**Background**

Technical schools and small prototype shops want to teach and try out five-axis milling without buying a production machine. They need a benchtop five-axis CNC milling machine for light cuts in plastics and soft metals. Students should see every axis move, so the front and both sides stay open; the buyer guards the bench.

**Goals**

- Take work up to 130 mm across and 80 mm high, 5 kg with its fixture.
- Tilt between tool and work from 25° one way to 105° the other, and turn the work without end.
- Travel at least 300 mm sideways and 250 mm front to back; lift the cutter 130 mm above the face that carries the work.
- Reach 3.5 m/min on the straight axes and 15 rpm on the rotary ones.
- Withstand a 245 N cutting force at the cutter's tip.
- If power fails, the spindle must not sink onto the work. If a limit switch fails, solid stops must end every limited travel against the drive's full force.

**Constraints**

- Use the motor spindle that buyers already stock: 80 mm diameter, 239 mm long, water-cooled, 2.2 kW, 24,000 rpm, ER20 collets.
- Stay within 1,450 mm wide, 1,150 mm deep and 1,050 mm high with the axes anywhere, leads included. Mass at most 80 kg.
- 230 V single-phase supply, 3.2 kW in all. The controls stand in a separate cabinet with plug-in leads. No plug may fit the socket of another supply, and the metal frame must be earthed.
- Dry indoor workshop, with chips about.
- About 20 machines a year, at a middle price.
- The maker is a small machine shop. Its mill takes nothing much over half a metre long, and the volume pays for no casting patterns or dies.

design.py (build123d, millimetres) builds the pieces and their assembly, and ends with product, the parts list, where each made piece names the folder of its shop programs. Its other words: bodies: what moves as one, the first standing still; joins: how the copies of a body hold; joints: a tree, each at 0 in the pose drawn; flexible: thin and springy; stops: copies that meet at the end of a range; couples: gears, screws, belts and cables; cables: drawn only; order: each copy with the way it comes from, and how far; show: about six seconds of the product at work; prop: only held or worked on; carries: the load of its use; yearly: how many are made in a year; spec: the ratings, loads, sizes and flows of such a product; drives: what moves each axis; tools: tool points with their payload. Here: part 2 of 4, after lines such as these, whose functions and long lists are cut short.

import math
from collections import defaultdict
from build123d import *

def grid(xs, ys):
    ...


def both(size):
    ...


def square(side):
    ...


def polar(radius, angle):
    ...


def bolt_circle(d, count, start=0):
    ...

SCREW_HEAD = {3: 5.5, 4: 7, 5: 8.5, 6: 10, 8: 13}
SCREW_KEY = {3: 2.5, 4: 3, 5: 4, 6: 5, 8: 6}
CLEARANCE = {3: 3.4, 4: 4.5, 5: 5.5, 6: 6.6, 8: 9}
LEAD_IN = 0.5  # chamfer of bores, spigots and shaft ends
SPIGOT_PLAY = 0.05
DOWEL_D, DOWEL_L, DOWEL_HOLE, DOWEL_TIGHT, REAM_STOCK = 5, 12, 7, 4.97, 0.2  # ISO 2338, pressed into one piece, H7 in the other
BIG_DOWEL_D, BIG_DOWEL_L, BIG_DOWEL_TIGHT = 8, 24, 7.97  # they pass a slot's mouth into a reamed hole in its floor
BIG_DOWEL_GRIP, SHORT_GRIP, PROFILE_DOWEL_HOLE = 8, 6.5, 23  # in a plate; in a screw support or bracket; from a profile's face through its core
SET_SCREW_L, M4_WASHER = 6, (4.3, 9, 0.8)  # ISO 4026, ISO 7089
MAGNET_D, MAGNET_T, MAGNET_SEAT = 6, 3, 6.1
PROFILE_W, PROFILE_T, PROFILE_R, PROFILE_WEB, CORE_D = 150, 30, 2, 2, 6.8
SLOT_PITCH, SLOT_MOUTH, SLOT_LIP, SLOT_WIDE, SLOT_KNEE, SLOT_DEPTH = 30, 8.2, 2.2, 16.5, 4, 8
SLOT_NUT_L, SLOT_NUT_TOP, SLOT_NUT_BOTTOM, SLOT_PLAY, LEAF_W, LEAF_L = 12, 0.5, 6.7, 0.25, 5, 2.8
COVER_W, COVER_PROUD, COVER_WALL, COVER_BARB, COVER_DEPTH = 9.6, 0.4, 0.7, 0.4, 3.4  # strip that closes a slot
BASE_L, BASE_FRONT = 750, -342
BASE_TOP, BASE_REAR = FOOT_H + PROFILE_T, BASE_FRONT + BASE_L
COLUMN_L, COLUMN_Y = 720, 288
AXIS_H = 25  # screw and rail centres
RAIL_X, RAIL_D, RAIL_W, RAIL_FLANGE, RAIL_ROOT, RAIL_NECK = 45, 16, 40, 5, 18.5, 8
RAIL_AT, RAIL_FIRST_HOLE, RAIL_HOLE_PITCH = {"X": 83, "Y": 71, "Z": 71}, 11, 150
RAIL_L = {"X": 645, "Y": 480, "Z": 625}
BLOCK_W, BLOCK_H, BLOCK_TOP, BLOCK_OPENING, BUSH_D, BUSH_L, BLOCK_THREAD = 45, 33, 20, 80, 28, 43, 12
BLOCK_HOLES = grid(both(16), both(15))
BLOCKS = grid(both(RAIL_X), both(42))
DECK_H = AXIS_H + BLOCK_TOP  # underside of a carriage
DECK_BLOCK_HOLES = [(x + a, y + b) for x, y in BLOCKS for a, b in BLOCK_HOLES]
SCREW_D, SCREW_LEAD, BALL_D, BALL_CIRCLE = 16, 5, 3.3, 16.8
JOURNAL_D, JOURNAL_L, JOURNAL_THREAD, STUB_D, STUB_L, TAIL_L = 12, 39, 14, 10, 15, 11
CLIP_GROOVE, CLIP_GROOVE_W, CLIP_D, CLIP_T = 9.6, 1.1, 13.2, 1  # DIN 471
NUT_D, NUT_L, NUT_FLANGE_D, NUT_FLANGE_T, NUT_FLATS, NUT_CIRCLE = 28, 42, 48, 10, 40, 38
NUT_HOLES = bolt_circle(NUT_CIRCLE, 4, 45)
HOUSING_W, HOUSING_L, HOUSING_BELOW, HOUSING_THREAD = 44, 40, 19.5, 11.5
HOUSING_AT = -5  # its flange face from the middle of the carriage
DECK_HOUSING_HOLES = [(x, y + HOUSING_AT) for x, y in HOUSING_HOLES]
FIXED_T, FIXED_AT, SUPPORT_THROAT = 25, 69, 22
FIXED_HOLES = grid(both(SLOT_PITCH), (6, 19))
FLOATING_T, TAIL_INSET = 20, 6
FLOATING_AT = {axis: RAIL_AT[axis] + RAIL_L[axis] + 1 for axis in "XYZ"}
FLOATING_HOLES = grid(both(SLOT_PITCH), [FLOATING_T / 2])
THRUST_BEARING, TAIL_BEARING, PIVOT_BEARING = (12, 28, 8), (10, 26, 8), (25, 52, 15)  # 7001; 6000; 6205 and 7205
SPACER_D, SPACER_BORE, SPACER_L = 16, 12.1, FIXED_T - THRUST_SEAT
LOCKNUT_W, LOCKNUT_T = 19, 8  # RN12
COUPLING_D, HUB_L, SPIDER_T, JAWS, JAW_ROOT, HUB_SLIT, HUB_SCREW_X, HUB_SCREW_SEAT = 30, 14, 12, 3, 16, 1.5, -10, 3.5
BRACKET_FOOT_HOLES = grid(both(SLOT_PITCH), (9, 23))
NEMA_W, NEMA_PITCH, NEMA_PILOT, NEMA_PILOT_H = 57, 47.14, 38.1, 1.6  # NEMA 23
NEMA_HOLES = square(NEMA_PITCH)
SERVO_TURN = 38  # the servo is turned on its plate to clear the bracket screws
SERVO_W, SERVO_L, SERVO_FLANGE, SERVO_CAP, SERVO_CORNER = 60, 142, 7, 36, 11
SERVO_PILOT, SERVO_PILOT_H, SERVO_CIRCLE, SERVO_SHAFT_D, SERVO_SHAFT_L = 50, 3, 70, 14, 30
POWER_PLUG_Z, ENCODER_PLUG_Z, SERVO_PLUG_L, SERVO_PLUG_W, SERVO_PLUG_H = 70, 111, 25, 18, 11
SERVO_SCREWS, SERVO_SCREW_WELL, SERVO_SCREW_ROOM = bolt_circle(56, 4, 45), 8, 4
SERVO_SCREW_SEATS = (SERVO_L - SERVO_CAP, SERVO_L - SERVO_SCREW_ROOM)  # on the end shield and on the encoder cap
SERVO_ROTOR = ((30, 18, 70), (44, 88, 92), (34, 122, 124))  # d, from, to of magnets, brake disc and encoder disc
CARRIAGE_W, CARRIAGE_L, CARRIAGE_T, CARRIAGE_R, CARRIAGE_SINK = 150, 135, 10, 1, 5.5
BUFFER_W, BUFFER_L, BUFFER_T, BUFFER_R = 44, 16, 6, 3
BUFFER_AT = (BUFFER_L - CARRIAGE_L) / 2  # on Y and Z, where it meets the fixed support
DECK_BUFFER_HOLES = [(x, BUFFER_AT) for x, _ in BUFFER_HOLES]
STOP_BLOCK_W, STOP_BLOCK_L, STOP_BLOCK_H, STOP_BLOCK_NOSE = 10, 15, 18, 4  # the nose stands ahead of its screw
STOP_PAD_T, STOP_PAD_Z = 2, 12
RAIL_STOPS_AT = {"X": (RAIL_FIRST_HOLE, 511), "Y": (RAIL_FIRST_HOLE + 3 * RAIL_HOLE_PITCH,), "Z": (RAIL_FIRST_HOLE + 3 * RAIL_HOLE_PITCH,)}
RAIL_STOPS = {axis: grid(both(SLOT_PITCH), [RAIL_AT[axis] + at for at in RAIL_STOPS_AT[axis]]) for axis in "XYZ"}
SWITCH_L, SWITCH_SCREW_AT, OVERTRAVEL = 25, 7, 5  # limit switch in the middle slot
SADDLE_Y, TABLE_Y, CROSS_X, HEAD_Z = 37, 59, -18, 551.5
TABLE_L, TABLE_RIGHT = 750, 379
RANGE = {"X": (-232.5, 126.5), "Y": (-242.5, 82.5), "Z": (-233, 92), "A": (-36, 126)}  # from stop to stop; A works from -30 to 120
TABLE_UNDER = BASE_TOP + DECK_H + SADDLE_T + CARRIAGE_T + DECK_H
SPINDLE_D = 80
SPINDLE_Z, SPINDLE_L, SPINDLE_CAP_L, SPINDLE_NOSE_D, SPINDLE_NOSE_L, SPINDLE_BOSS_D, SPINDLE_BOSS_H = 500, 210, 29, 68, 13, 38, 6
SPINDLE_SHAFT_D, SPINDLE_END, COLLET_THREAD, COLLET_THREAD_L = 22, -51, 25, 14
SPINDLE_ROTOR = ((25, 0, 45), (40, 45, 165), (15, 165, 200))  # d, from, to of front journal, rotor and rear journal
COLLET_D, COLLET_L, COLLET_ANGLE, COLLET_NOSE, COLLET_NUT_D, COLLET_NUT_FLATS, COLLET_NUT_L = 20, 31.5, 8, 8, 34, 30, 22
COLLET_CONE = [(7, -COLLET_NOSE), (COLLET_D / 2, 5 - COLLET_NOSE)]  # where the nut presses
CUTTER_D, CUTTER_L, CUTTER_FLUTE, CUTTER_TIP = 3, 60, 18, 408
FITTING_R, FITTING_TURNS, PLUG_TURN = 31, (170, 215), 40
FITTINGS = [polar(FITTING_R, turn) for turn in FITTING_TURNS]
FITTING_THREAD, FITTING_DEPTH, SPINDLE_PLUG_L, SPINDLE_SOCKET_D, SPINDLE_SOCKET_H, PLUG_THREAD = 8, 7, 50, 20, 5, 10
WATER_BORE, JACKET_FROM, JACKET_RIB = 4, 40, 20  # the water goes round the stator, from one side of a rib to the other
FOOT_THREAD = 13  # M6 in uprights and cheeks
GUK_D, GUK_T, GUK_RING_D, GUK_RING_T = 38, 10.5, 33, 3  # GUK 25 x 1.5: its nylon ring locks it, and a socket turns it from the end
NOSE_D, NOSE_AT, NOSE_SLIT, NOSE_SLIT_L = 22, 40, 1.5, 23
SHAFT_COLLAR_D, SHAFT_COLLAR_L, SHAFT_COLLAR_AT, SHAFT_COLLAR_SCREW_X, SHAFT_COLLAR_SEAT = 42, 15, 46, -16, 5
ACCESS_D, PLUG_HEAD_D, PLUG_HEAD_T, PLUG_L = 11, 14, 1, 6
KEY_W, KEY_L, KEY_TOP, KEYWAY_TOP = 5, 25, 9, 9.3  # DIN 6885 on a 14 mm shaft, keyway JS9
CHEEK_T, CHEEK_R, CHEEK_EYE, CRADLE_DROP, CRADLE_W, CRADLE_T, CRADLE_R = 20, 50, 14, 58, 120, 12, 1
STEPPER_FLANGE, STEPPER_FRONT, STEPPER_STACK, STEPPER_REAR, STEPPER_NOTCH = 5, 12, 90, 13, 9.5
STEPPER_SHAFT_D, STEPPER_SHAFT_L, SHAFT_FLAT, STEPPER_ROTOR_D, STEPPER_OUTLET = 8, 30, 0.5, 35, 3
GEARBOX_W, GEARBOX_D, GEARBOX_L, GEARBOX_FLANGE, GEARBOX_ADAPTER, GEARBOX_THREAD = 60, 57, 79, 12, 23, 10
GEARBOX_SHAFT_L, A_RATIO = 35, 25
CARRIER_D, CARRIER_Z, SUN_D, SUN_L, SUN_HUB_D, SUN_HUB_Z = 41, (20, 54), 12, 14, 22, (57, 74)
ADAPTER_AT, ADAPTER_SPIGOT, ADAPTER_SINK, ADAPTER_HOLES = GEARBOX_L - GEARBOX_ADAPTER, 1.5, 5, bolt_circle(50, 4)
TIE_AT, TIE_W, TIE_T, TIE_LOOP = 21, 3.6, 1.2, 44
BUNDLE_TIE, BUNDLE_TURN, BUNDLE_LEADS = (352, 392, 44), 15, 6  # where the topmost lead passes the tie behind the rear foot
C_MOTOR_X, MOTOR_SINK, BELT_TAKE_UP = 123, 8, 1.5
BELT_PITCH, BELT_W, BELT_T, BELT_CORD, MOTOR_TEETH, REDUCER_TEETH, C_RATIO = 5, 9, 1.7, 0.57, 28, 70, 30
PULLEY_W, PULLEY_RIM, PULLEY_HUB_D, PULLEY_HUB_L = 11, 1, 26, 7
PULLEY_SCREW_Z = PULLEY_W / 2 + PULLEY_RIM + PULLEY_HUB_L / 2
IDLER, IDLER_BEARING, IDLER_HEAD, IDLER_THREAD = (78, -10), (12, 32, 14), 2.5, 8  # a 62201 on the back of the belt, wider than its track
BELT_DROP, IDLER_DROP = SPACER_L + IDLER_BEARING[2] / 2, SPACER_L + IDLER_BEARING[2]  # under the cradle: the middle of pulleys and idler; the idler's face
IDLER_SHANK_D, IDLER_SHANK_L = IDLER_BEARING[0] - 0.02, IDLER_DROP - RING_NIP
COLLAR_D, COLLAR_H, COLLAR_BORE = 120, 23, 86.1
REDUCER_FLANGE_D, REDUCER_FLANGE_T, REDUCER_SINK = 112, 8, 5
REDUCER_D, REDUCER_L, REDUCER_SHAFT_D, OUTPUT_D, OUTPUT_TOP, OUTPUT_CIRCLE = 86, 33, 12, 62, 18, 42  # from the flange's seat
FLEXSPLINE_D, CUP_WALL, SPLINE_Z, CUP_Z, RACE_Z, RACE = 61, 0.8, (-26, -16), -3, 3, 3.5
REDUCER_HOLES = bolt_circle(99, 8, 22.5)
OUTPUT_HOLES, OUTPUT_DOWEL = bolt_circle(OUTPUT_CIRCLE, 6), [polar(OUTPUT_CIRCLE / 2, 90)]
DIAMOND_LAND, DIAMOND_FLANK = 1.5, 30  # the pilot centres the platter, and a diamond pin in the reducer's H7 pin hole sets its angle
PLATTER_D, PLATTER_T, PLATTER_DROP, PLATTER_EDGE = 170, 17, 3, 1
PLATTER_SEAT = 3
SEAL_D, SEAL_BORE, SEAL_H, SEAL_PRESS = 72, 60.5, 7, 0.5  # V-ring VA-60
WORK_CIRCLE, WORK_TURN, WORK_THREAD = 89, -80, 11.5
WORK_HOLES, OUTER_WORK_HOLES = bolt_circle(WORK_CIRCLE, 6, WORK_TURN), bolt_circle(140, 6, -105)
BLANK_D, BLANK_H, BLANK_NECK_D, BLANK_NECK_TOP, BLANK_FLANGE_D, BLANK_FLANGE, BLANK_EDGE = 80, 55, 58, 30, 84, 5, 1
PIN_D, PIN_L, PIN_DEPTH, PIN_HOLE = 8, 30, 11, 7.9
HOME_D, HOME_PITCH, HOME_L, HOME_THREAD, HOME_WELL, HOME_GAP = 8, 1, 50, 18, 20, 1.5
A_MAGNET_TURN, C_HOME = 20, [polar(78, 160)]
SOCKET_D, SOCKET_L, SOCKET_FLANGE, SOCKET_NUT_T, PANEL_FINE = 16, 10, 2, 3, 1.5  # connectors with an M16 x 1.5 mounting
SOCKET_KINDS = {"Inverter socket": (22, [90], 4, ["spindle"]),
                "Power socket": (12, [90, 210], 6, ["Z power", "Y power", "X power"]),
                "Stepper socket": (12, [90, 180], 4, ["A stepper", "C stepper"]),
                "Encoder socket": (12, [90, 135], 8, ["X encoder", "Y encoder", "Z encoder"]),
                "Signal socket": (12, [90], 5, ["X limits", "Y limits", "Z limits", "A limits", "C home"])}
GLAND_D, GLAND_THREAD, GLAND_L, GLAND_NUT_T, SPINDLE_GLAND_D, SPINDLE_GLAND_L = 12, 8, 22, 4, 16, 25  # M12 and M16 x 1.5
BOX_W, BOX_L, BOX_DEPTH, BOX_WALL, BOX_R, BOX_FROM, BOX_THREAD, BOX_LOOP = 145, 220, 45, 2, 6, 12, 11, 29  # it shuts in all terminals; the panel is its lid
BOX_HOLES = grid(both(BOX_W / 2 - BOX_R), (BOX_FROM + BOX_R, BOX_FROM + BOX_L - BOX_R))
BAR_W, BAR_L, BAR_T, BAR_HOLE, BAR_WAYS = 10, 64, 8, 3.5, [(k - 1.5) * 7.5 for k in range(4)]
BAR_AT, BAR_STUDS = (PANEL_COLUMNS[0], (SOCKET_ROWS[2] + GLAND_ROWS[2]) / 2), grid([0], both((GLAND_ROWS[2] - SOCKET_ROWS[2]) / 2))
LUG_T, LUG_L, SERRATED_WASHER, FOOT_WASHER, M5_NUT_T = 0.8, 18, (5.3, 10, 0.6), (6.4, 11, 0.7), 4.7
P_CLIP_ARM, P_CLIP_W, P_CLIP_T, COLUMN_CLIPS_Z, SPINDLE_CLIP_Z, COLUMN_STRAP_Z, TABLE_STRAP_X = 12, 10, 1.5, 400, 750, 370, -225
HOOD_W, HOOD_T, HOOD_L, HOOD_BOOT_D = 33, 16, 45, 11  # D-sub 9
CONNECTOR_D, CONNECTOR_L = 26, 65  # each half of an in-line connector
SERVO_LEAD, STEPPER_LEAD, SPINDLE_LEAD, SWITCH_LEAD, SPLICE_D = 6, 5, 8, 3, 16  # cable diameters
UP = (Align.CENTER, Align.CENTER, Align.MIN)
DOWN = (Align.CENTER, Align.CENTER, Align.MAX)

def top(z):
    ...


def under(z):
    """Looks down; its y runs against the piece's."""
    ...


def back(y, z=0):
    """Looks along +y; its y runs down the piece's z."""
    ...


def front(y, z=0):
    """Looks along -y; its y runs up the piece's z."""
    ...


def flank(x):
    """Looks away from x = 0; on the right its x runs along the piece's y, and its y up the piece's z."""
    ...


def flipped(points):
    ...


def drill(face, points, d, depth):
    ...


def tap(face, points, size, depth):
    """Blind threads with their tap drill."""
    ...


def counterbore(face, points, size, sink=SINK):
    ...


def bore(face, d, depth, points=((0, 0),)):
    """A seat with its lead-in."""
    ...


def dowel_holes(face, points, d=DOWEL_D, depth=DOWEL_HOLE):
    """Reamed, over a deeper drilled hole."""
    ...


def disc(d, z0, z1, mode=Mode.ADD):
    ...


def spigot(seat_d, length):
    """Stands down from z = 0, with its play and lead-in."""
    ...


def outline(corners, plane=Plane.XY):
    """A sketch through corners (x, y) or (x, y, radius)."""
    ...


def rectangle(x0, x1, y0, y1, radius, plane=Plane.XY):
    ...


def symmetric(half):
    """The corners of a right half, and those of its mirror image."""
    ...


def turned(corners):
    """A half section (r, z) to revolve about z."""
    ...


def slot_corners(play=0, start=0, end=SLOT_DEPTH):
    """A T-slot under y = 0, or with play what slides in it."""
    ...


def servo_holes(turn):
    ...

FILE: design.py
def make_idler_pin():
    """Its head clamps the idler's inner ring on a spacer. With it out, the belt comes off over the pulleys' rims."""
    with BuildPart() as pin:
        disc(IDLER_SHANK_D, -IDLER_SHANK_L, 0)
        chamfer(pin.edges().group_by(Axis.Z)[0], LEAD_IN)
        disc(SPACER_D, 0, IDLER_HEAD)
        Hole(CLEARANCE[5] / 2)
    return pin.part


def make_reducer_collar():
    with BuildPart() as collar:
        disc(COLLAR_D, 0, COLLAR_H)
        Hole(COLLAR_BORE / 2)
        chamfer(collar.edges().filter_by(GeomType.CIRCLE), LEAD_IN)
        drill(top(COLLAR_H), REDUCER_HOLES, CLEARANCE[5], COLLAR_H)
    return collar.part


def make_platter():
    """Its face at z = 0."""
    with BuildPart() as platter:
        disc(PLATTER_D, -PLATTER_T, 0)
        chamfer(platter.edges().filter_by(GeomType.CIRCLE), PLATTER_EDGE)
        bore(under(-PLATTER_T), OUTPUT_D, PLATTER_SEAT)
        counterbore(top(0), OUTPUT_HOLES, 6)
        dowel_holes(under(PLATTER_SEAT - PLATTER_T), flipped(OUTPUT_DOWEL), DOWEL_TIGHT)
        tap(top(0), WORK_HOLES + OUTER_WORK_HOLES, 5, WORK_THREAD)
        drill(under(-PLATTER_T), flipped(C_HOME), MAGNET_SEAT, MAGNET_T)
    return platter.part


def make_blank():
    with BuildPart() as blank:
        disc(BLANK_FLANGE_D, 0, BLANK_FLANGE)
        disc(BLANK_NECK_D, BLANK_FLANGE, BLANK_NECK_TOP)
        disc(BLANK_D, BLANK_NECK_TOP, BLANK_H)
        chamfer(blank.edges().group_by(Axis.Z)[-1], BLANK_EDGE)
        drill(top(BLANK_H), [(0, 0)], PIN_HOLE, PIN_DEPTH)
    return blank.part


# Bought parts, to their catalogue sizes

def hexagon(flats, z):
    with BuildSketch(top(z)) as sketch:
        RegularPolygon(flats / 2, 6, major_radius=False)
    return sketch.sketch


def cut_square(width, corner, z):
    with BuildSketch(top(z)) as sketch:
        Rectangle(width, width)
        chamfer(sketch.vertices(), corner)
    return sketch.sketch


def make_cap_screw(size, length):
    with BuildPart() as screw:
        disc(SCREW_HEAD[size], 0, size)
        chamfer(screw.edges().group_by(Axis.Z)[-1], size / 10)
        disc(size, -length, 0)
        chamfer(screw.edges().group_by(Axis.Z)[0], size / 10)
        extrude(hexagon(SCREW_KEY[size], size), -0.55 * size, mode=Mode.SUBTRACT)
    return screw.part


def make_set_screw(size, length):
    with BuildPart() as screw:
        disc(size, -length, 0)
        chamfer(screw.edges().group_by(Axis.Z)[0], 0.12 * size)
        extrude(hexagon(size / 2, 0), -size / 2, mode=Mode.SUBTRACT)
    return screw.part


def make_nut(size, flats, height):
    with BuildPart() as nut:
        extrude(hexagon(flats, 0), height)
        Hole(size / 2)
    return nut.part


def make_nylon_nut():
    with BuildPart() as nut:
        extrude(hexagon(7, 0), 3.2)
        disc(6.6, 0, 5)
        chamfer(nut.edges().group_by(Axis.Z)[-1], LEAD_IN)
        Hole(2)
    return nut.part


def make_ring(inside, outside, height):
    with BuildPart() as ring:
        disc(outside, 0, height)
        Hole(inside / 2)
    return ring.part


def make_inner_ring(inside, outside, width):
    return make_ring(inside, inside + 0.32 * (outside - inside), width)


def make_outer_ring(inside, outside, width):
    """With its balls and seals, which lie below the ring's faces."""
    with BuildPart() as ring:
        disc(outside, 0, width)
        Hole(outside / 2 - 0.16 * (outside - inside))
        disc(outside, 0.3, width - 0.3)
        Hole(inside / 2 + 0.16 * (outside - inside) + 0.05)
    return ring.part


def make_dowel(d, length):
    with BuildPart() as pin:
        disc(d, 0, length)
        chamfer(pin.edges().filter_by(GeomType.CIRCLE), LEAD_IN)
    return pin.part


def make_diamond_pin():
    """A round shank, and a head that is relieved to two lands. They lie along x, across the platter's radius."""
    land, slope = DIAMOND_LAND / 2, math.tan(math.radians(DIAMOND_FLANK))
    waist = land + math.sqrt((DOWEL_D / 2) ** 2 - land ** 2) * slope
    with BuildPart() as pin:
        disc(DOWEL_D, 0, DOWEL_L)
        chamfer(pin.edges().filter_by(GeomType.CIRCLE), LEAD_IN)
        with BuildSketch(top(DOWEL_L)):
            Circle(DOWEL_D)
            Polygon((waist / slope, 0), (0, waist), (-waist / slope, 0), (0, -waist), align=None, mode=Mode.SUBTRACT)
        extrude(amount=-DOWEL_L / 2, mode=Mode.SUBTRACT)
    return pin.part


def make_magnet():
    with BuildPart() as magnet:
        disc(MAGNET_D, 0, MAGNET_T)
    return magnet.part


def slot_slider(length, size, at):
    """Lies along y in a slot whose mouth is at z = 0, with one thread."""
    with BuildPart() as slider:
        extrude(outline(slot_corners(SLOT_PLAY, SLOT_NUT_TOP, SLOT_NUT_BOTTOM), Plane.XZ), length / 2, both=True)
        drill(top(0), [(0, at)], size, SLOT_DEPTH)
    return slider.part


def make_slot_nut(size):
    # Its leaf keeps it where it is put, in upright slots too. The leaf is drawn as fitted, and the shoulders without their serrations
    end = SLOT_NUT_L / 2
    leaf = [(end - LEAF_L, -SLOT_NUT_BOTTOM), (end, -SLOT_DEPTH), (end, 0.4 - SLOT_DEPTH), (end - LEAF_L + 0.9, -SLOT_NUT_BOTTOM)]
    with BuildPart() as nut:
        add(slot_slider(SLOT_NUT_L, size, 0))
        extrude(outline(leaf, Plane.YZ), LEAF_W / 2, both=True)
    return nut.part


def make_slot_cover(start, end):
    """It is slid in over the limit switches' lead, which it keeps in its slot, and chips out."""
    leg, inside = SLOT_MOUTH / 2, SLOT_MOUTH / 2 - COVER_WALL
    half = [(COVER_W / 2, COVER_PROUD), (COVER_W / 2, 0), (leg, 0), (leg, -SLOT_LIP), (leg + COVER_BARB, -SLOT_LIP), (leg - 0.2, -COVER_DEPTH),
            (inside, -COVER_DEPTH), (inside, COVER_PROUD - COVER_WALL)]
    with BuildPart() as cover:
        extrude(outline(symmetric(half), Plane.XZ), (end - start) / 2, both=True)
    return cover.part


def make_limit_switch():
    return slot_slider(SWITCH_L, 3, SWITCH_SCREW_AT)


def rail_holes(axis):
    return grid(both(SLOT_PITCH / 2), sorted({*range(RAIL_FIRST_HOLE, RAIL_L[axis], RAIL_HOLE_PITCH), *RAIL_STOPS_AT[axis]}))


def make_rail_support(axis):
    flange = RAIL_FLANGE - AXIS_H
    section = symmetric([(RAIL_W / 2, -AXIS_H), (RAIL_W / 2, flange), (RAIL_ROOT / 2, flange), (RAIL_NECK / 2, -10), (RAIL_NECK / 2, 0)])
    with BuildPart() as support:
        extrude(outline(section), -RAIL_L[axis])
        Hole(RAIL_D / 2)
        drill(back(flange), rail_holes(axis), CLEARANCE[5], RAIL_FLANGE)
    return support.part


def make_rail_shaft(length):
    with BuildPart() as shaft:
        disc(RAIL_D, -length, 0)
        chamfer(shaft.edges().filter_by(GeomType.CIRCLE), 1)
    return shaft.part


def make_rail_stop():
    with BuildPart() as pad:
        Box(STOP_BLOCK_W, STOP_BLOCK_W, STOP_PAD_T, align=UP)
    return pad.part


def block_opening():
    x, y = polar(BLOCK_W, BLOCK_OPENING / 2 - 90)
    return outline([(0, 0), (-x, y), (x, y)])


def make_guide_block():
    side, low = BLOCK_W / 2, BLOCK_TOP - BLOCK_H
    section = symmetric([(side - 5, low), (side - 1, low + 4), (side - 1, BLOCK_TOP - 10), (side, BLOCK_TOP - 9), (side, BLOCK_TOP), (5, BLOCK_TOP), (4, BLOCK_TOP - 1)])
    with BuildPart() as block:
        extrude(outline(section), side, both=True)
        Hole(BUSH_D / 2 - 1)
        Cylinder(BUSH_D / 2, BUSH_L, mode=Mode.SUBTRACT)
        extrude(block_opening(), side, both=True, mode=Mode.SUBTRACT)
        drill(back(BLOCK_TOP), BLOCK_HOLES, 5, BLOCK_THREAD)
        for x in both(side):  # sockets of the screws that set the bush
            drill(Plane.YZ.offset(x), [(0, 0)], 5, 4)
    return block.part


def make_guide_bush():
    with BuildPart() as bush:
        Cylinder(BUSH_D / 2, BUSH_L)
        Hole(RAIL_D / 2 + 0.02)
        extrude(block_opening(), BUSH_L, both=True, mode=Mode.SUBTRACT)
    return bush.part


def screw_length(axis):
    return FLOATING_AT[axis] + TAIL_INSET - FIXED_AT


def make_ball_screw(axis):
    """The shoulder of the driven end is at z = 0."""
    length = screw_length(axis)
    groove = -length - TAIL_BEARING[2]
    with BuildPart() as track:
        with BuildLine() as path:
            Helix(SCREW_LEAD, SCREW_LEAD, BALL_CIRCLE / 2)
        with BuildSketch(Plane.XZ):
            with Locations((BALL_CIRCLE / 2, 0)):
                Circle(BALL_D / 2)
        sweep(path=path.line, is_frenet=True)
    with BuildPart() as screw:
        disc(STUB_D, -length - TAIL_L, JOURNAL_L + STUB_L)
        chamfer(screw.edges().filter_by(GeomType.CIRCLE), LEAD_IN)
        disc(JOURNAL_D, 0, JOURNAL_L)
        Cylinder(SCREW_D / 2, length, rotation=(0, 0, 90), align=DOWN)
        with Locations((0, 0, groove - CLIP_GROOVE_W)):
            add(make_ring(CLIP_GROOVE, SCREW_D, CLIP_GROOVE_W), mode=Mode.SUBTRACT)
        with Locations(*[(0, 0, -z) for z in range(SCREW_LEAD + 2, length - 2, SCREW_LEAD)]):
            add(track.part, mode=Mode.SUBTRACT)
    return screw.part


def make_ball_nut():
    with BuildPart() as nut:
        with BuildSketch():
            Circle(NUT_FLANGE_D / 2)
            Rectangle(NUT_FLANGE_D, NUT_FLATS, mode=Mode.INTERSECT)
        extrude(amount=NUT_FLANGE_T)
        spigot(NUT_D, NUT_L - NUT_FLANGE_T)
        Hole(SCREW_D / 2 + 0.1)
        drill(top(NUT_FLANGE_T), NUT_HOLES + bolt_circle(NUT_CIRCLE, 2), CLEARANCE[5], NUT_FLANGE_T)
    return nut.part


def make_clip(groove, outside, thickness):
    with BuildPart() as clip:
        with BuildSketch():
            Circle(outside / 2)
            with Locations(*grid([outside / 2 - 0.3], both(2))):  # eyes for the pliers
                Circle(1.5)
                Circle(0.75, mode=Mode.SUBTRACT)
            Circle(groove / 2, mode=Mode.SUBTRACT)
            Rectangle(outside, 1.2, align=(Align.MIN, Align.CENTER), mode=Mode.SUBTRACT)
        extrude(amount=thickness)
    return clip.part


def make_screw_locknut():
    with BuildPart() as nut:
        disc(SPACER_D, 0, 1)
        extrude(cut_square(LOCKNUT_W, 3, 1), LOCKNUT_T - 1)
        Hole(JOURNAL_D / 2)
    return nut.part


def make_pivot_locknut():
    with BuildPart() as nut:
        disc(GUK_D, 0, GUK_T - GUK_RING_T)
        chamfer(nut.edges().group_by(Axis.Z)[0], 3)
        disc(GUK_RING_D, GUK_T - GUK_RING_T, GUK_T)
        Hole(PIVOT_BEARING[0] / 2)
        with PolarLocations(GUK_D / 2, 4):
            Box(4, 5, GUK_T, align=UP, mode=Mode.SUBTRACT)
    return nut.part


def clamp_slit(d, length, size, screw_x, seat):
    """A slit toward -x, and the holes of the screw that draws it shut from +y."""
    with Locations((-d / 2, 0)):
        Box(d, HUB_SLIT, length, align=UP, mode=Mode.SUBTRACT)
    with Locations(back(0, length / 2)), Locations((screw_x, 0)):
        Hole(size / 2)
        Cylinder(CLEARANCE[size] / 2, d, align=UP, mode=Mode.SUBTRACT)
        with Locations((0, 0, seat)):
            Cylinder(SCREW_HEAD[size] / 2 + 0.2, d, align=UP, mode=Mode.SUBTRACT)


def make_shaft_collar():
    with BuildPart() as collar:
        disc(SHAFT_COLLAR_D, 0, SHAFT_COLLAR_L)
        Hole(NOSE_D / 2)
        chamfer(collar.edges().filter_by(GeomType.CIRCLE), LEAD_IN)
        clamp_slit(SHAFT_COLLAR_D, SHAFT_COLLAR_L, 6, SHAFT_COLLAR_SCREW_X, SHAFT_COLLAR_SEAT)
    return collar.part


def make_hole_plug():
    with BuildPart() as plug:
        disc(ACCESS_D + 0.2, -PLUG_L, 0)
        chamfer(plug.edges().group_by(Axis.Z)[0], LEAD_IN)
        disc(PLUG_HEAD_D, 0, PLUG_HEAD_T)
        disc(ACCESS_D - 2, -PLUG_L, 0, Mode.SUBTRACT)
    return plug.part


def jaw_sectors(count, z):
    half = 90 / JAWS / 2
    with BuildSketch(top(z)) as sketch:
        with PolarLocations(0, count):
            Polygon((0, 0), polar(COUPLING_D, -half), polar(COUPLING_D, half), align=None)
        Circle(JAW_ROOT / 2, mode=Mode.SUBTRACT)
        Circle(COUPLING_D / 2, mode=Mode.INTERSECT)
    return sketch.sketch


def make_coupling_hub(shaft_d):
    """A slit hub that an M4 screw draws shut."""
    with BuildPart() as hub:
        disc(COUPLING_D, 0, HUB_L)
        extrude(jaw_sectors(JAWS, HUB_L), SPIDER_T - 1)
        Hole(shaft_d / 2)
        clamp_slit(COUPLING_D, HUB_L, 4, HUB_SCREW_X, HUB_SCREW_SEAT)
    return hub.part


def make_spider():
    with BuildPart() as spider:
        disc(COUPLING_D, 0, SPIDER_T)
        Hole(STUB_D / 2 + 0.5)
        extrude(jaw_sectors(2 * JAWS, 0), SPIDER_T, mode=Mode.SUBTRACT)
    return spider.part


def make_servo_case():
    """Flange at z = 0; stator, brake and encoder cap behind it."""
    body = SERVO_L - SERVO_CAP
    with BuildPart() as case:
        extrude(cut_square(SERVO_W, SERVO_CORNER, body + 0.6), SERVO_CAP - 0.6)
        chamfer(case.edges().group_by(Axis.Z)[-1], 2)
        extrude(cut_square(SERVO_W - 1, SERVO_CORNER, body), 0.6)
        extrude(cut_square(SERVO_W, SERVO_CORNER, 0), body)
        drill(top(SERVO_L), servo_holes(0), 9, SERVO_L)  # flutes for the key
        extrude(cut_square(SERVO_W, 4, 0), SERVO_FLANGE)
        drill(top(SERVO_FLANGE), servo_holes(0), CLEARANCE[4], SERVO_FLANGE)
        spigot(SERVO_PILOT, SERVO_PILOT_H)
        for z in (POWER_PLUG_Z, ENCODER_PLUG_Z):
            extrude(rectangle(SERVO_W / 2 - 3, SERVO_W / 2 + SERVO_PLUG_H, *both(SERVO_PLUG_W / 2), 3, top(z)), SERVO_PLUG_L)
        extrude(rectangle(*both(17), *both(14), 2, top(SERVO_L)), -0.4, mode=Mode.SUBTRACT)  # seat of the rating plate
        for z in SERVO_SCREW_SEATS:
            drill(top(z + SERVO_SCREW_ROOM), SERVO_SCREWS, SERVO_SCREW_WELL, SERVO_SCREW_ROOM)
            drill(top(z), SERVO_SCREWS, 3, 10)
        disc(SERVO_SHAFT_D + 0.1, -SERVO_PILOT_H, SERVO_L - 10, Mode.SUBTRACT)
        for d, z0, z1 in SERVO_ROTOR:
            disc(d + 1, z0 - 0.5, z1 + 0.5, Mode.SUBTRACT)
    return case.part


def make_servo_rotor():
    with BuildPart() as rotor:
        disc(SERVO_SHAFT_D, -SERVO_SHAFT_L, SERVO_L - 12)
        chamfer(rotor.edges().group_by(Axis.Z)[0], LEAD_IN)
        for d, z0, z1 in SERVO_ROTOR:
            disc(d, z0, z1)
    return rotor.part


def stepper_section(z):
    with BuildSketch(top(z)) as sketch:
        Rectangle(NEMA_W, NEMA_W)
        with Locations(*square(NEMA_W)):
            RectangleRounded(2 * STEPPER_NOTCH, 2 * STEPPER_NOTCH, 4.5, mode=Mode.SUBTRACT)
    return sketch.sketch


def make_stepper_front():
    with BuildPart() as bell:
        extrude(rectangle(*both(NEMA_W / 2), *both(NEMA_W / 2), 4.5), STEPPER_FLANGE)
        extrude(stepper_section(0), STEPPER_FRONT)
        spigot(NEMA_PILOT, NEMA_PILOT_H)
        Hole(STEPPER_SHAFT_D / 2 + 0.05)
        drill(top(STEPPER_FLANGE), NEMA_HOLES, CLEARANCE[4], STEPPER_FLANGE)
    return bell.part


def make_stepper_stator():
    with BuildPart() as stator:
        extrude(stepper_section(0), STEPPER_STACK)
        Hole(STEPPER_ROTOR_D / 2 + 0.5)
    return stator.part


def make_stepper_rear():
    with BuildPart() as bell:
        extrude(stepper_section(0), STEPPER_REAR)
        chamfer(bell.edges().group_by(Axis.Z)[-1], 1)
        Hole(STEPPER_SHAFT_D / 2 + 0.05)
        drill(top(STEPPER_REAR), [(0, 0)], 11, 3)
        with Locations(back(NEMA_W / 2, STEPPER_REAR / 2)):  # the lead's outlet
            Cylinder(4.5, STEPPER_OUTLET, align=UP)
    return bell.part


def shaft_flat(d, z0, length):
    with Locations((0, d - SHAFT_FLAT, z0)):
        Box(d, d, length, align=UP, mode=Mode.SUBTRACT)


def make_stepper_rotor():
    with BuildPart() as rotor:
        disc(STEPPER_SHAFT_D, -STEPPER_SHAFT_L, STEPPER_FRONT + STEPPER_STACK + STEPPER_REAR - 4)
        chamfer(rotor.edges().group_by(Axis.Z)[0], 0.3)
        disc(STEPPER_ROTOR_D, STEPPER_FRONT + 0.5, STEPPER_FRONT + STEPPER_STACK - 0.5)
        shaft_flat(STEPPER_SHAFT_D, -STEPPER_SHAFT_L, 25)
    return rotor.part


def make_gearbox_case():
    """Output flange at z = 0, and the ring gear behind it."""
    with BuildPart() as case:
        extrude(cut_square(GEARBOX_W, 3, 0), GEARBOX_FLANGE)
        disc(GEARBOX_D, 0, ADAPTER_AT)
        spigot(SERVO_PILOT, SERVO_PILOT_H)
        Hole(SERVO_SHAFT_D / 2 + 0.05)
        bore(top(ADAPTER_AT), CARRIER_D + 1, ADAPTER_AT - CARRIER_Z[0] + 0.5)
        drill(top(GEARBOX_FLANGE), servo_holes(0), CLEARANCE[5], GEARBOX_FLANGE)
        drill(top(ADAPTER_AT), ADAPTER_HOLES, 3, GEARBOX_THREAD)
    return case.part


def make_gearbox_adapter():
    """It carries the motor and the sun gear's hub, and goes on after the gearbox's flange screws, which it would cover."""
    with BuildPart() as adapter:
        extrude(cut_square(GEARBOX_W, 3, 0), GEARBOX_ADAPTER)
        spigot(CARRIER_D + 1, ADAPTER_SPIGOT)
        Hole(SUN_D / 2 + 0.5)
        disc(SUN_HUB_D + 0.1, SUN_HUB_Z[0] - ADAPTER_AT - 0.05, SUN_HUB_Z[1] - ADAPTER_AT + 0.05, Mode.SUBTRACT)
        bore(top(GEARBOX_ADAPTER), NEMA_PILOT, 2)
        counterbore(top(GEARBOX_ADAPTER), ADAPTER_HOLES, 3, ADAPTER_SINK)
        drill(top(GEARBOX_ADAPTER), NEMA_HOLES, 4, GEARBOX_THREAD)
    return adapter.part

def make_gearbox_output():
    """The planet carriers, with the output shaft and its key."""
    with BuildPart() as output:
        disc(SERVO_SHAFT_D - 0.02, -GEARBOX_SHAFT_L, CARRIER_Z[0])
        chamfer(output.edges().group_by(Axis.Z)[0], LEAD_IN)
        disc(CARRIER_D, *CARRIER_Z)
        drill(top(CARRIER_Z[1]), [(0, 0)], SUN_D + 0.5, SUN_L + 1)
        with BuildSketch(Plane.YZ):
            with Locations((0, 2 + KEY_L / 2 - GEARBOX_SHAFT_L)):
                SlotOverall(KEY_L, KEY_W, rotation=90)
        extrude(amount=KEY_TOP)
    return output.part


def make_gearbox_input():
    with BuildPart() as sun:
        disc(SUN_HUB_D, *SUN_HUB_Z)
        disc(SUN_D, CARRIER_Z[1] - SUN_L, SUN_HUB_Z[0])
        with BuildSketch(top(GEARBOX_L)):
            Circle(STEPPER_SHAFT_D / 2)
        extrude(amount=-STEPPER_SHAFT_L - 1, mode=Mode.SUBTRACT)
        with Locations((0, STEPPER_SHAFT_D / 2, GEARBOX_L - STEPPER_SHAFT_L - 1)):
            Box(STEPPER_SHAFT_D / 2, 2 * SHAFT_FLAT, 18, align=UP)
    return sun.part


def make_reducer_case():
    """Flange, circular spline and the outer ring of the crossed-roller bearing; the flange's seat at z = 0."""
    shaft, spline, room, race = REDUCER_SHAFT_D / 2 + 0.05, FLEXSPLINE_D / 2 + 0.3, FLEXSPLINE_D / 2 + 3, OUTPUT_D / 2 + 0.05
    low, high = SPLINE_Z
    with BuildPart() as case:
        disc(REDUCER_FLANGE_D, 0, REDUCER_FLANGE_T)
        chamfer(case.edges().group_by(Axis.Z)[-1], LEAD_IN)
        spigot(REDUCER_D, REDUCER_L)
        revolve(turned([(0, -REDUCER_L), (shaft, -REDUCER_L), (shaft, low - 0.2), (spline, low - 0.2), (spline, high), (room, high), (room, CUP_Z),
                        (race, CUP_Z), (race, RACE_Z - RACE), (race + RACE, RACE_Z), (race, RACE_Z + RACE), (race, OUTPUT_TOP), (0, OUTPUT_TOP)]),
                Axis.Z, mode=Mode.SUBTRACT)
        counterbore(top(REDUCER_FLANGE_T), REDUCER_HOLES, 5, REDUCER_SINK)
    return case.part


def make_flexspline():
    """The flexible cup with the output flange, which is the bearing's inner ring."""
    cup, race = FLEXSPLINE_D / 2, (OUTPUT_D - SPIGOT_PLAY) / 2
    with BuildPart() as output:
        revolve(turned([(0, CUP_Z), (cup - CUP_WALL, CUP_Z), (cup - CUP_WALL, SPLINE_Z[0]), (cup, SPLINE_Z[0]), (cup, CUP_Z), (race, CUP_Z + 1),
                        (race, RACE_Z - RACE), (race + RACE, RACE_Z), (race, RACE_Z + RACE), (race, OUTPUT_TOP - LEAD_IN),
                        (race - LEAD_IN, OUTPUT_TOP), (0, OUTPUT_TOP)]), Axis.Z)
        drill(top(OUTPUT_TOP), OUTPUT_HOLES, 6, FOOT_THREAD)
        dowel_holes(top(OUTPUT_TOP), OUTPUT_DOWEL)
    return output.part


def make_wave_generator():
    end = -COLLAR_H - CRADLE_T - BELT_DROP - PULLEY_W / 2
    major = FLEXSPLINE_D / 2 - CUP_WALL - 0.1
    with BuildPart() as generator:
        disc(REDUCER_SHAFT_D, end, SPLINE_Z[1])
        chamfer(generator.edges().group_by(Axis.Z)[0], 0.3)
        with BuildSketch(top(SPLINE_Z[0])):
            Ellipse(major, major - 1)
        extrude(amount=SPLINE_Z[1] - SPLINE_Z[0])
        shaft_flat(REDUCER_SHAFT_D, end, PULLEY_W + PULLEY_RIM + PULLEY_HUB_L)
    return generator.part


def pulley_radius(teeth):
    return teeth * BELT_PITCH / math.tau - BELT_CORD


def pulley(teeth, shaft_d):
    """HTD 5M, flanged, about the middle of its teeth, with an M4 set screw along y."""
    radius, rim = pulley_radius(teeth), PULLEY_W / 2 + PULLEY_RIM
    with BuildPart() as wheel:
        with BuildSketch():
            Circle(radius)
            with PolarLocations(radius - 0.5, teeth, 90):
                Circle(1.6, mode=Mode.SUBTRACT)
        extrude(amount=PULLEY_W / 2, both=True)
        disc(2 * radius + 5, -rim, -PULLEY_W / 2)
        disc(2 * radius + 5, PULLEY_W / 2, rim)
        disc(PULLEY_HUB_D, rim, rim + PULLEY_HUB_L)
        Hole(shaft_d / 2)
        with Locations(back(0, PULLEY_SCREW_Z)):
            Cylinder(2, radius, align=UP, mode=Mode.SUBTRACT)
    return wheel.part


def make_motor_pulley():
    return pulley(MOTOR_TEETH, STEPPER_SHAFT_D)


def make_reducer_pulley():
    return pulley(REDUCER_TEETH, REDUCER_SHAFT_D)


def wrap(wheels, grow):
    """The area inside a band that runs anticlockwise round wheels (x, y, radius). One with a negative radius presses on its back."""
    normals = [math.degrees(math.atan2(v - y, u - x) - math.acos((r - s) / math.hypot(u - x, v - y)))
               for (x, y, r), (u, v, s) in zip(wheels, wheels[1:] + wheels[:1])]
    arcs = []
    for k, (x, y, r) in enumerate(wheels):
        turn = (normals[k] - normals[k - 1]) % math.copysign(360, r)
        arcs.append([Vector(x, y) + Vector(*polar(r + grow, normals[k - 1] + share * turn)) for share in (0, 0.5, 1)])
    with BuildSketch() as sketch:
        with BuildLine():
            for k, arc in enumerate(arcs):
                Line(arcs[k - 1][-1], arc[0])
                ThreePointArc(*arc)
        make_face()
    return sketch.sketch


def band(wheels, thickness, width):
    extrude(wrap(wheels, thickness), width / 2, both=True)
    extrude(wrap(wheels, 0), width / 2, both=True, mode=Mode.SUBTRACT)


def make_belt():  # its back, without the teeth
    with BuildPart() as belt:
        band([(0, 0, pulley_radius(REDUCER_TEETH)), (*IDLER, -IDLER_BEARING[1] / 2 - BELT_T), (C_MOTOR_X, 0, pulley_radius(MOTOR_TEETH))], BELT_T, BELT_W)
    return belt.part


def make_cable_tie():
    """Round the gearbox and the C motor's lead."""
    with BuildPart() as tie:
        band([(0, 0, GEARBOX_D / 2), (TIE_LOOP, 0, STEPPER_LEAD / 2 + 1)], TIE_T, TIE_W)
        with PolarLocations(GEARBOX_D / 2 + 3, 1, 135):
            Box(5, 6, TIE_W + 2)
    return tie.part


def make_bundle_tie():
    """Round the leads that lie on one another along -y."""
    radius = SERVO_LEAD / 2
    with BuildPart() as tie:
        band([(0, 0, radius), (0, (1 - BUNDLE_LEADS) * SERVO_LEAD, radius)], TIE_T, TIE_W)
        with Locations((radius + 2.5, -SERVO_LEAD)):
            Box(5, 6, TIE_W + 2)
    return tie.part


def make_platter_seal():
    # Its lip presses on the reducer's face. Its bore, 54 when free, is drawn nearly as stretched over the output flange
    inside, outside = SEAL_BORE / 2, SEAL_D / 2
    with BuildPart() as seal:
        revolve(turned([(inside, 3), (outside - 1, -SEAL_PRESS), (outside, -SEAL_PRESS), (outside, 0.4), (inside + 3, 3.5), (outside, 3.5),
                        (outside, SEAL_H), (inside, SEAL_H)]), Axis.Z)
    return seal.part


def make_home_switch():
    with BuildPart() as switch:
        disc(HOME_D, -HOME_L, 0)
        chamfer(switch.edges().filter_by(GeomType.CIRCLE), LEAD_IN)
    return switch.part


def make_spindle_body():
    with BuildPart() as body:
        disc(SPINDLE_D, 0, SPINDLE_L)
        chamfer(body.edges().group_by(Axis.Z)[0], 1)
        disc(SPINDLE_NOSE_D, -SPINDLE_NOSE_L, 0)
        chamfer(body.edges().group_by(Axis.Z)[0], 1)
        disc(SPINDLE_SHAFT_D + 0.6, -SPINDLE_NOSE_L, 0, Mode.SUBTRACT)
        for d, z0, z1 in SPINDLE_ROTOR:
            disc(d + 0.1, z0 - 0.2, z1 + 0.2, Mode.SUBTRACT)
        with BuildSketch(Plane.XZ.rotated((0, 0, (sum(FITTING_TURNS) + JACKET_RIB) / 2))):
            with Locations((FITTING_R, SPINDLE_L / 2)):
                Rectangle(WATER_BORE + 1, SPINDLE_L - 2 * JACKET_FROM)
        revolve(axis=Axis.Z, revolution_arc=360 - JACKET_RIB, mode=Mode.SUBTRACT)
        drill(top(SPINDLE_L), FITTINGS, WATER_BORE, JACKET_FROM + 1)
    return body.part


def make_spindle_cap():
    """The rear cover, with the water ports and the boss for the four-pin socket."""
    boss = SPINDLE_CAP_L + SPINDLE_BOSS_H
    with BuildPart() as cap:
        disc(SPINDLE_D, 0, SPINDLE_CAP_L)
        chamfer(cap.edges().group_by(Axis.Z)[-1], 1)
        disc(SPINDLE_BOSS_D, 0, boss)
        chamfer(cap.edges().group_by(Axis.Z)[-1], 1)
        drill(top(SPINDLE_CAP_L), FITTINGS, FITTING_THREAD, FITTING_DEPTH + 2)
        drill(top(SPINDLE_CAP_L), FITTINGS, WATER_BORE, SPINDLE_CAP_L)
    return cap.part


def make_spindle_socket():
    with BuildPart() as socket:
        extrude(cut_square(26, 3, 0), SOCKET_FLANGE)
        disc(SPINDLE_SOCKET_D, 0, SPINDLE_SOCKET_H + PLUG_THREAD)
        drill(top(SPINDLE_SOCKET_H + PLUG_THREAD), bolt_circle(9, 4), 2.5, PLUG_THREAD)
    return socket.part


def make_spindle_plug():
    with BuildPart() as plug:
        revolve(turned([(0, 0), (12, 0), (13.5, 1.5), (13.5, 15), (12, 16), (12, 24), (9, 33), (9, SPINDLE_PLUG_L - 9), (7, SPINDLE_PLUG_L - 9),
                        (7, SPINDLE_PLUG_L), (0, SPINDLE_PLUG_L)]), Axis.Z)
        with Locations((0, 0, 6)), PolarLocations(14, 18):  # grip of the coupling ring
            Cylinder(1, 10, align=UP, mode=Mode.SUBTRACT)
        extrude(rectangle(*both(11), *both(4), 2, top(SPINDLE_PLUG_L)), -7)  # cable clamp
        drill(under(0), [(0, 0)], SPINDLE_SOCKET_D, PLUG_THREAD)
    return plug.part


def make_dust_cap():
    """It hangs on its strap beside the plug."""
    with BuildPart() as cap:
        with Locations(front(0, 15)), Locations((24, 0)):
            Cylinder(10.5, 12)
            fillet(cap.edges().filter_by(GeomType.CIRCLE), 2)
            with Locations((0, 0, 3)):
                Cylinder(8, 10, align=DOWN, mode=Mode.SUBTRACT)
            with Locations((4, 10)):
                Box(4, 6, 3)
        disc(SPINDLE_SOCKET_D + 6, 0, 3)
        extrude(outline([(11, 0), (19, 0), (24, 5.5), (20, 6.5), (17, 2), (11, 2)], Plane.XZ), 2.5, both=True)
        Hole(SPINDLE_SOCKET_D / 2)
    return cap.part


def make_water_fitting():
    with BuildPart() as fitting:
        disc(FITTING_THREAD, -FITTING_DEPTH, 20)
        extrude(hexagon(11, 0), 6)
        disc(12, 9, 20)
        chamfer(fitting.edges().group_by(Axis.Z)[-1], 1.5)
        disc(6, 20, 24)
        Hole(WATER_BORE / 2)
    return fitting.part


def collet_radius(above):
    """Of the taper, so far above the spindle's end."""
    return COLLET_D / 2 - above * math.tan(math.radians(COLLET_ANGLE))


def make_spindle_shaft():
    with BuildPart() as shaft:
        disc(SPINDLE_SHAFT_D, SPINDLE_END, 0)
        for d, z0, z1 in SPINDLE_ROTOR:
            disc(d, z0, z1)
        disc(COLLET_THREAD, SPINDLE_END, SPINDLE_END + COLLET_THREAD_L)
        with Locations((0, 0, -SPINDLE_NOSE_L - 12)), PolarLocations(SPINDLE_SHAFT_D / 2, 2):  # spanner flats
            Box(3, SPINDLE_SHAFT_D, 10, mode=Mode.SUBTRACT)
        with Locations((0, 0, SPINDLE_END)):
            Cone(collet_radius(0), collet_radius(COLLET_L), COLLET_L, align=UP, mode=Mode.SUBTRACT)
    return shaft.part


def make_collet():
    """z = 0 is the spindle's end."""
    tail = COLLET_L - COLLET_NOSE
    with BuildPart() as collet:
        revolve(turned([(0, -COLLET_NOSE), *COLLET_CONE, (collet_radius(0), 0), (collet_radius(tail), tail), (0, tail)]), Axis.Z)
        Hole(CUTTER_D / 2 - 0.02)  # as the nut closes it
        with Locations((0, 0, -COLLET_NOSE)), PolarLocations(COLLET_D / 2, 4):
            Box(COLLET_D, 0.4, COLLET_L - 4, align=UP, mode=Mode.SUBTRACT)
    return collet.part


def make_collet_nut():
    end = COLLET_NUT_L - COLLET_NOSE
    with BuildPart() as nut:
        extrude(hexagon(COLLET_NUT_FLATS, -COLLET_NOSE), COLLET_NUT_L / 2)
        disc(COLLET_NUT_D, end - COLLET_NUT_L / 2, end)
        revolve(turned([*COLLET_CONE[::-1], (COLLET_NUT_D / 2 - 3, -COLLET_NOSE), (COLLET_NUT_D / 2, 2 - COLLET_NOSE), (COLLET_NUT_D / 2, end - 2),
                        (COLLET_NUT_D / 2 - 2, end), (COLLET_THREAD / 2, end), (COLLET_THREAD / 2, COLLET_CONE[1][1])]), Axis.Z, mode=Mode.INTERSECT)
    return nut.part


def make_cutter():
    # A ball end with its tip at z = 0; the two flutes are straight
    with BuildPart() as cutter:
        disc(CUTTER_D, 0, CUTTER_L)
        fillet(cutter.edges().group_by(Axis.Z)[0], 0.45 * CUTTER_D)
        with PolarLocations(0, 2), Locations((0.4, 0)):
            Box(CUTTER_D, CUTTER_D, CUTTER_FLUTE, align=(Align.MIN,) * 3, mode=Mode.SUBTRACT)
    return cutter.part


def make_panel_socket(kind):
    """A round connector with its pins, its hexagon on the panel's outer face at z = 0."""
    shell, keys, poles, _ = SOCKET_KINDS[kind]
    mouth = shell - 2.5
    with BuildPart() as socket:
        disc(SOCKET_D, -SOCKET_L, 0)
        extrude(hexagon(max(SOCKET_D, shell) + 2, 0), 4)
        disc(shell, 0, 16)
        disc(mouth, 7, 16, Mode.SUBTRACT)
        for turn in keys:
            with Locations((0, 0, 7)), PolarLocations(mouth / 2 - 0.25, 1, turn):
                Box(1.5, 1.5, 9, align=UP)
        with Locations((0, 0, 7)), PolarLocations(mouth / 4, poles):
            Cylinder(shell / 24, 6, align=UP)
    return socket.part


def make_cable_gland(d, length, dome, flats, lead_d):
    with BuildPart() as gland:
        disc(dome, 5.5, length)
        chamfer(gland.edges().group_by(Axis.Z)[-1], 2.4)
        disc(d, -GLAND_THREAD, 5.5)
        extrude(hexagon(flats, 0), 3.5)
        Hole(lead_d / 2 + 0.25)
    return gland.part


def make_terminal_box():
    # In the panel's coordinates, its rim at z = 0. The seal in its rim is left out
    with BuildPart() as box:
        extrude(rectangle(*both(BOX_W / 2), BOX_FROM, BOX_FROM + BOX_L, BOX_R), -BOX_DEPTH)
        with BuildSketch():
            with Locations((0, BOX_FROM + BOX_L / 2)):
                Rectangle(BOX_W - 2 * BOX_WALL, BOX_L - 2 * BOX_WALL)
            with Locations(*BOX_HOLES):  # corner posts
                RectangleRounded(2 * BOX_R, 2 * BOX_R, BOX_WALL, mode=Mode.SUBTRACT)
        extrude(amount=BOX_WALL - BOX_DEPTH, mode=Mode.SUBTRACT)
        drill(top(0), BOX_HOLES, 4, BOX_THREAD)
    return box.part


def make_earth_bar():
    with BuildPart() as bar:
        Box(BAR_W, BAR_L, BAR_T, align=UP)
        with Locations(*[(0, y, BAR_T) for y in BAR_WAYS]):
            Cylinder(3, 2.5, align=UP)
        drill(flank(BAR_W / 2), grid(BAR_WAYS, [BAR_T / 2]), BAR_HOLE, BAR_W)
        drill(top(BAR_T), BAR_STUDS, CLEARANCE[5], BAR_T)
    return bar.part


def make_earth_lug():
    with BuildPart() as lug:
        extrude(rectangle(*both(4.5), -4.5, LUG_L / 2 + 4, 4), LUG_T)
        with Locations(back(LUG_L, 2)):  # crimp barrel
            Cylinder(2.2, LUG_L / 2, align=DOWN)
        drill(top(LUG_T), [(0, 0)], SERRATED_WASHER[0], LUG_T)
    return lug.part


def make_p_clip(d):
    """Its screw on the z axis; the lead runs along y, and has squeezed the rubber lining to its own diameter."""
    with BuildPart() as clip:
        with BuildSketch(Plane.XZ):
            with Locations((P_CLIP_ARM, 0)):
                Rectangle(P_CLIP_ARM + P_CLIP_W / 2, 2 * P_CLIP_T, align=(Align.MAX, Align.MIN))
            with Locations((P_CLIP_ARM, d / 2 + P_CLIP_T)):
                Circle(d / 2 + P_CLIP_T)
                Circle(d / 2, mode=Mode.SUBTRACT)
        extrude(amount=P_CLIP_W / 2, both=True)
        Hole(CLEARANCE[5] / 2)
    return clip.part


def make_inline_connector():
    """A round plug and socket, mated, along z about their joint."""
    r = CONNECTOR_D / 2
    half = [(r, 0.5), (r, 14), (r - 2, 15), (r - 2, 38), (r - 1, 39), (r - 1, 48), (r - 5, 54), (r - 7, CONNECTOR_L), (0, CONNECTOR_L)]
    with BuildPart() as connector:
        revolve(turned([*[(x, -z) for x, z in reversed(half)], (r - 1, 0), *half]), Axis.Z)
        with PolarLocations(r + 0.5, 12, 15):
            Cylinder(1.3, 30, mode=Mode.SUBTRACT)
    return connector.part


def make_encoder_connector():
    """A D-sub plug and socket in their flat hoods, mated, along z about their joint."""
    half = [(HOOD_W / 2 - 1, 3), (HOOD_W / 2, 3), (HOOD_W / 2, 18), (HOOD_T / 2, HOOD_L - 8), (HOOD_T / 2, HOOD_L)]
    with BuildPart() as connector:
        extrude(outline(symmetric([*[(y, -z) for y, z in reversed(half)], *half]), Plane.YZ), HOOD_T / 2, both=True)
        Cylinder(HOOD_BOOT_D / 2, 2 * CONNECTOR_L)
        for x in both(HOOD_T / 2):  # wells of the hoods' screws
            drill(flank(x), grid([0], both(HOOD_L - 8)), 5, 1.5)
    return connector.part


# Where each copy stands, what it moves with, and the order in which it goes in.

places, bodies, joins, couples, cables = defaultdict(list), {"frame": []}, [], [], []
joints, drives, outlets = [], [], {}
BELOW, AHEAD, BEHIND, FLIP = (0, 0, -1), (0, -1, 0), (0, 1, 0), Rot(180, 0, 0)


def lift(z):
    return Pos(0, 0, z)


def spot(frame, x=0, y=0, z=0):
    return [round(c, 3) for c in (frame * Pos(x, y, z)).position]


def heading(frame, way=(0, 0, 1)):
    return [round(c, 6) for c in ((frame * Pos(*way)).position - frame.position).normalized()]


def fit(name, frame, body):
    places[name].append(frame)
    bodies.setdefault(body, []).append(last(name))
    return last(name)


def last(name):
    return f"{name}-{len(places[name])}"


def step(copies, frame, travel, way=(0, 0, 1)):
    return {"put": copies, "from": heading(frame, way), "travel": travel}


def put(name, frame, body, travel, way=(0, 0, 1), points=((0, 0),)):
    return step([fit(name, frame * Pos(x, y), body) for x, y in points], frame, travel, way)


def group(name, steps, frame, travel, way=(0, 0, 1)):
    return [{"group": name, "steps": steps}, step(["@" + name], frame, travel, way)]


def joined(put_step, other, how):
    joins.extend([copy, other, how] for copy in put_step["put"])
    return put_step


def screws(size, length, frame, points, body, travel=0):
    return put(f"Screw M{size}x{length}", frame, body, travel or length + size + 3, points=points)


def dowels(frame, points, body, into):
    return joined(put("Dowel", frame * lift(-DOWEL_L / 2), body, DOWEL_L, points=points), into, "press")


def big_dowels(frame, points, body, into, grip=BIG_DOWEL_GRIP, way=(0, 0, 1)):
    """Pressed so far into a piece that lies on the frame's z = 0; they stand out below it."""
    return joined(put("Big dowel", frame * lift(grip - BIG_DOWEL_L), body, BIG_DOWEL_L + PROFILE_T, way, points), into, "press")


def slot_nuts(size, frame, points, body, travel, way=AHEAD):
    return put(f"Slot nut M{size}", frame, body, travel, way, points)


def bearing(name, frame, inner_body, outer_body, travel, way=(0, 0, 1)):
    return step([fit(f"{name} inner ring", frame, inner_body), fit(f"{name} outer ring", frame, outer_body)], frame, travel, way)


def hinge(name, on, moves, frame):
    joints.append({"name": name, "type": "hinge", "on": on, "moves": moves, "at": spot(frame), "axis": heading(frame)})


WORLD = Location()
MODULE = {"X": Plane((TABLE_RIGHT, TABLE_Y, TABLE_UNDER), x_dir=AHEAD, z_dir=BELOW).location,
          "Y": Pos(0, BASE_FRONT, BASE_TOP),
          "Z": Plane((0, COLUMN_Y, BASE_TOP + COLUMN_L), x_dir=(-1, 0, 0), z_dir=AHEAD).location}
CARRIAGE_AT = {"X": TABLE_RIGHT - CROSS_X, "Y": SADDLE_Y - BASE_FRONT, "Z": BASE_TOP + COLUMN_L - HEAD_Z}
RAILS_ON, BLOCKS_ON = {"X": "table", "Y": "frame", "Z": "frame"}, {"X": "saddle", "Y": "saddle", "Z": "head"}
SWITCHES_AT = {axis: sorted(CARRIAGE_AT[axis] + HOUSING_AT + HOUSING_L / 2 + sense * (end - math.copysign(OVERTRAVEL, end)) for end in RANGE[axis])
               for axis, sense in (("X", 1), ("Y", 1), ("Z", -1))}
COVERED = {axis: {"slot cover": (first + SWITCH_L / 2, second - SWITCH_L / 2), "end cover": (second + SWITCH_L / 2, FLOATING_AT[axis])}
           for axis, (first, second) in SWITCHES_AT.items()}
SERVO_ROLL = {"X": 180 - SERVO_TURN, "Y": -90 - SERVO_TURN, "Z": 180 + SERVO_TURN}


def on_axis(axis, at, x=0, height=AXIS_H):
    return MODULE[axis] * Pos(x, 0, 0) * front(at, height).location


def deck(axis):
    return MODULE[axis] * Pos(0, CARRIAGE_AT[axis], DECK_H)


def guideway(axis, beam):
    """A profile with its slot nuts, limit switches and rails. One rail is clocked from the profile's edge with a gauge; the screws of the other,
    and those of the floating support, stay finger-tight until the carriage has been run from end to end."""
    module, body, far = MODULE[axis], RAILS_ON[axis], FLOATING_AT[axis] + FLOATING_T + 10
    rail_screws = [(x + a, RAIL_AT[axis] + b) for x in both(RAIL_X) for a, b in rail_holes(axis)]
    support_screws = [(x, FIXED_AT - FIXED_T + at) for x, at in FIXED_HOLES] + [(x, FLOATING_AT[axis] + at) for x, at in FLOATING_HOLES]
    switches = grid([0], SWITCHES_AT[axis])
    steps = [put(beam, on_axis(axis, 0, height=-PROFILE_T / 2), body, 10),
             slot_nuts(5, module, sorted(rail_screws + support_screws + BRACKET_FOOT_HOLES, key=lambda p: -p[1]), body, far)]
    for name, switch in zip(("end cover", "slot cover"), switches[::-1]):
        steps += [put(f"{axis} {name}", module * Pos(0, sum(COVERED[axis][name]) / 2), body, far, AHEAD),
                  put("Limit switch", module, body, far, AHEAD, [switch])]
    steps.append(put("Set screw M3x6", module * Pos(0, SWITCH_SCREW_AT, SET_SCREW_L - SLOT_DEPTH), body, 10, points=switches))
    for x in both(RAIL_X):
        rail = on_axis(axis, RAIL_AT[axis], x)
        steps.append(step([fit(f"{axis} rail support", rail, body), fit(f"{axis} rail shaft", rail, body)], module, 40))
    return [*steps, screws(5, 12, module * lift(RAIL_FLANGE), [p for p in rail_screws if p not in RAIL_STOPS[axis]], body)]


def carriage(axis, plate="Carriage plate", grip=CARRIAGE_T - CARRIAGE_SINK, screw="Screw M5x12"):
    """A plate with the ball screw in its nut housing, four guide blocks and its buffer. Blocks and housing are tightened on their own rails
    while the heads lie open; the X carriage is then run off its rails again, to be bolted to the saddle."""
    frame, body, at = deck(axis), BLOCKS_ON[axis], CARRIAGE_AT[axis]
    housing = on_axis(axis, at + HOUSING_AT)
    steps = [put("Nut housing", housing, body, 10),
             joined(put("Magnet", housing * front(MAGNET_T - HOUSING_BELOW, -HOUSING_L / 2).location, body, 10), last("Nut housing"), "glue"),
             step([fit(f"{axis} ball screw", on_axis(axis, FIXED_AT), f"{axis} screw"), fit(f"{axis} ball nut", housing, body)], housing, screw_length(axis)),
             screws(5, 20, housing * lift(NUT_FLANGE_T), NUT_HOLES, body),
             put(plate, frame, body, 20)]
    for x, y in BLOCKS:
        block = on_axis(axis, at + y, x)
        steps.append(step([fit("Guide block", block, body), fit("Guide bush", block, body)], frame, 45, BELOW))
    steps.append(put(screw, frame * lift(grip), body, 25, points=DECK_BLOCK_HOLES + DECK_HOUSING_HOLES))
    if axis != "X":
        steps.append(put("Buffer", frame * lift(-BUFFER_T), body, 60, AHEAD, [(0, BUFFER_AT)]))
        below, holes = frame * FLIP, flipped(DECK_BUFFER_HOLES)
        steps += [put("Buffer sleeve", below, body, 45, points=holes),
                  put("Washer M4", below * lift(BUFFER_T), body, 45, points=holes),
                  screws(4, 16, below * lift(BUFFER_T + M4_WASHER[2]), holes, body, 45)]
    return steps


def coupling_hub(name, frame, body, shaft):
    seat = frame * back(HUB_SCREW_SEAT, HUB_L / 2).location
    return [joined(put(name, frame, body, 20), shaft, "clamp"), screws(4, 12, seat, [(HUB_SCREW_X, 0)], body)]
